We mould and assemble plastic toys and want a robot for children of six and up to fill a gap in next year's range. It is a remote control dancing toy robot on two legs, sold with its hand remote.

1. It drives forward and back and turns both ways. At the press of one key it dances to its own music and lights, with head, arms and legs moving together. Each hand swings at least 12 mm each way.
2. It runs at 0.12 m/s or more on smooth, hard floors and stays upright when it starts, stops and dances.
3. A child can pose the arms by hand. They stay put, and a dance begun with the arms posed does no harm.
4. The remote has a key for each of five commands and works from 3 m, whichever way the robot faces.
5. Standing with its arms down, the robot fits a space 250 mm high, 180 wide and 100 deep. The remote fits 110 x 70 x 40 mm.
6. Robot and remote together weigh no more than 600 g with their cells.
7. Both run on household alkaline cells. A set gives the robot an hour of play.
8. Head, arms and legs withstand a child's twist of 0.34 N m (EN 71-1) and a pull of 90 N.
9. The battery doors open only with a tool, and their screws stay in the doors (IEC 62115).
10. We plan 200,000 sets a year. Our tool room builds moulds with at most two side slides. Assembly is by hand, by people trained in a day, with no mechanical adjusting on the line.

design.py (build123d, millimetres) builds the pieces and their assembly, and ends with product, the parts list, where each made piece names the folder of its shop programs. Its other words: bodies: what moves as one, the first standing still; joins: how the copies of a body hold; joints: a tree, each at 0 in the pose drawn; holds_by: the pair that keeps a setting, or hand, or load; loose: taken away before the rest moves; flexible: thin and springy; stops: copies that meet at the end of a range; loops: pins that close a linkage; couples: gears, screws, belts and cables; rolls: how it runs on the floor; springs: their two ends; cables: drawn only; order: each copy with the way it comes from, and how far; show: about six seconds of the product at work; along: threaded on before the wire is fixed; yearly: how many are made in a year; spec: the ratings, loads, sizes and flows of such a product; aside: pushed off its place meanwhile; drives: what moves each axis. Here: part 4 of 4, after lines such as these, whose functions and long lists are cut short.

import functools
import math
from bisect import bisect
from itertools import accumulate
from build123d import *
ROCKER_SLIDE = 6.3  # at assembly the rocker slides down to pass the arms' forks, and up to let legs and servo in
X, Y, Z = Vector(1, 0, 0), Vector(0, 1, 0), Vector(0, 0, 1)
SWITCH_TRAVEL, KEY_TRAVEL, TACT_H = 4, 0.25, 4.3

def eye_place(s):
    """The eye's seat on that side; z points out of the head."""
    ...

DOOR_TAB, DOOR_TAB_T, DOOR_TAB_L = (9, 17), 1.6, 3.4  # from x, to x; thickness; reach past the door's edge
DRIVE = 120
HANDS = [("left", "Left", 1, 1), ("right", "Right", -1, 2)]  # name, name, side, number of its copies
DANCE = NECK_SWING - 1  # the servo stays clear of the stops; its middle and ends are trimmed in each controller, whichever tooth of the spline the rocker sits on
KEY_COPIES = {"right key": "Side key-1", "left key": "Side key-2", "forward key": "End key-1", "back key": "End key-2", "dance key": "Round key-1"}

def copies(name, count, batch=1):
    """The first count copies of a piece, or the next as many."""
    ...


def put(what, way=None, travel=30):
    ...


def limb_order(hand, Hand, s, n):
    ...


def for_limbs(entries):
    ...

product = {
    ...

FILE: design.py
    "order": [
        *for_limbs(limb_order),
        {"group": "head rear", "steps": [put("Head rear-1"), put("Speaker-1", -Y, 45)]},
        {"group": "head", "steps": [
            put("Head front-1"), *[put(f"Eye lens-{n}", eye_place(s).z_dir, 8) for _, _, s, n in HANDS], put("Eye board-1", Y, 40), put(copies("Eye board screw", 2), Y, 45), put("Receiver-1", Y, 20),
            put(copies("Ear disc", 2), Y), put("Neck post-1", Y, 20), put("Crown plate-1", Z, 20), put("Crown dome-1", Z, 10), put("@head rear", Y, 45), put(copies("Head screw", 4), Y, 60)]},
        {"group": "legs", "steps": [put("Link rod-1"), put("@left leg", X), put("@right leg", -X)]},
        {"group": "torso front", "steps": [put("Torso front-1"), put(["Chest lens-1", "Collar-1"], -Y, 15)]},
        # The rear half lies on its back, and each part is laid into its seats in turn
        put("Torso rear-1"), put(["Slide switch-1", "Switch lever-1"], -Y, 40),
        *[put(contact_set, Y) for contact_set in ("End contact-1", ["Bridge contact-1", "Contact spring-1"], ["Bridge contact-2", "Contact spring-2"], ["End contact-2", "Contact spring-3"])],
        put("@left arm", -Y, 50), put("@right arm", -Y, 50), put("@head", -Y, 60), {"put": ["Rocker-1"], "path": [[0, 0, -ROCKER_SLIDE], [0, -40, 0]]},
        *[put(part, -Y, 70) | {"aside": {"Rocker-1": [0, 0, ROCKER_SLIDE]}} for part in ("@legs", ["Servo case-1", "Servo output-1"])],
        put("Main board-1", -Y), put(copies("Main board screw", 4), -Y), put("@torso front", -Y, 60), put(copies("Torso screw", 3), Y, 55), *[put(copy, Y) for copy in copies("AA cell", 3)],
        {"put": ["Battery door-1"], "path": [[0, 0, -DOOR_TAB_L - 0.1], [0, 15, 0]]}, put("Door screw-1", Y, 15),
        {"group": "remote board", "steps": [put("Remote board-1"), *[put([f"Tact switch-{k}", f"Tact button-{k}"], -Y, 10) for k in range(1, 6)], put("Pilot lamp-1", -Y, 10)]},
        {"group": "remote rear", "steps": [put("Remote rear-1"), *[put(contact_set, Y) for contact_set in (["Remote bridge contact-1", "Remote spring-1"], ["Remote end contact-1", "Remote spring-2"], "Remote end contact-2")]]},
        {"group": "remote", "steps": [
            put("Remote front-1"), put(list(KEY_COPIES.values()), Y), put("@remote board", Y), put(copies("Remote board screw", 2), Y), put("Emitter-1", Y, 15), put("Top cap-1", Z, 15),
            put(["Left grip-1", "Side boss-1"], X, 20), put(["Right grip-1", "Side boss-2"], -X, 20), put("@remote rear", Y), put(copies("Remote screw", 3), Y),
            put(copies("AAA cell", 2), Y), put("Remote door-1", Y, 10), put("Remote door screw-1", Y, 15)]},
        put("@remote", -Y, 60),
    ],
    "show": [
        {"move": {"power switch": SWITCH_TRAVEL}, "seconds": 0.3},
        {"light": True, "move": {"back key": KEY_TRAVEL}, "seconds": 0.3},
        {"move": {"roll": -DRIVE, "remote": DRIVE}, "seconds": 1.2},
        {"move": {"back key": 0, "dance key": KEY_TRAVEL, "neck": DANCE}, "seconds": 0.5},
        *[{"move": {"neck": way * DANCE}, "seconds": 0.7} for way in (-1, 1, -1)],
        {"move": {"dance key": 0, "forward key": KEY_TRAVEL, "neck": 0}, "seconds": 0.4},
        {"move": {"roll": 0, "remote": 0}, "seconds": 1.2},
    ],
    "spec": {
        "grams": 440,  # an estimate: 370 g of robot and 70 g of remote, with their cells
        "volts": 4.5,  # the robot's; the remote has its own 3 V
        "loads": [{"joint": name, "newton_metres": 0.34} for name in ("neck", "left shoulder", "left hip")],  # a child's twist, EN 71-1
    },
}
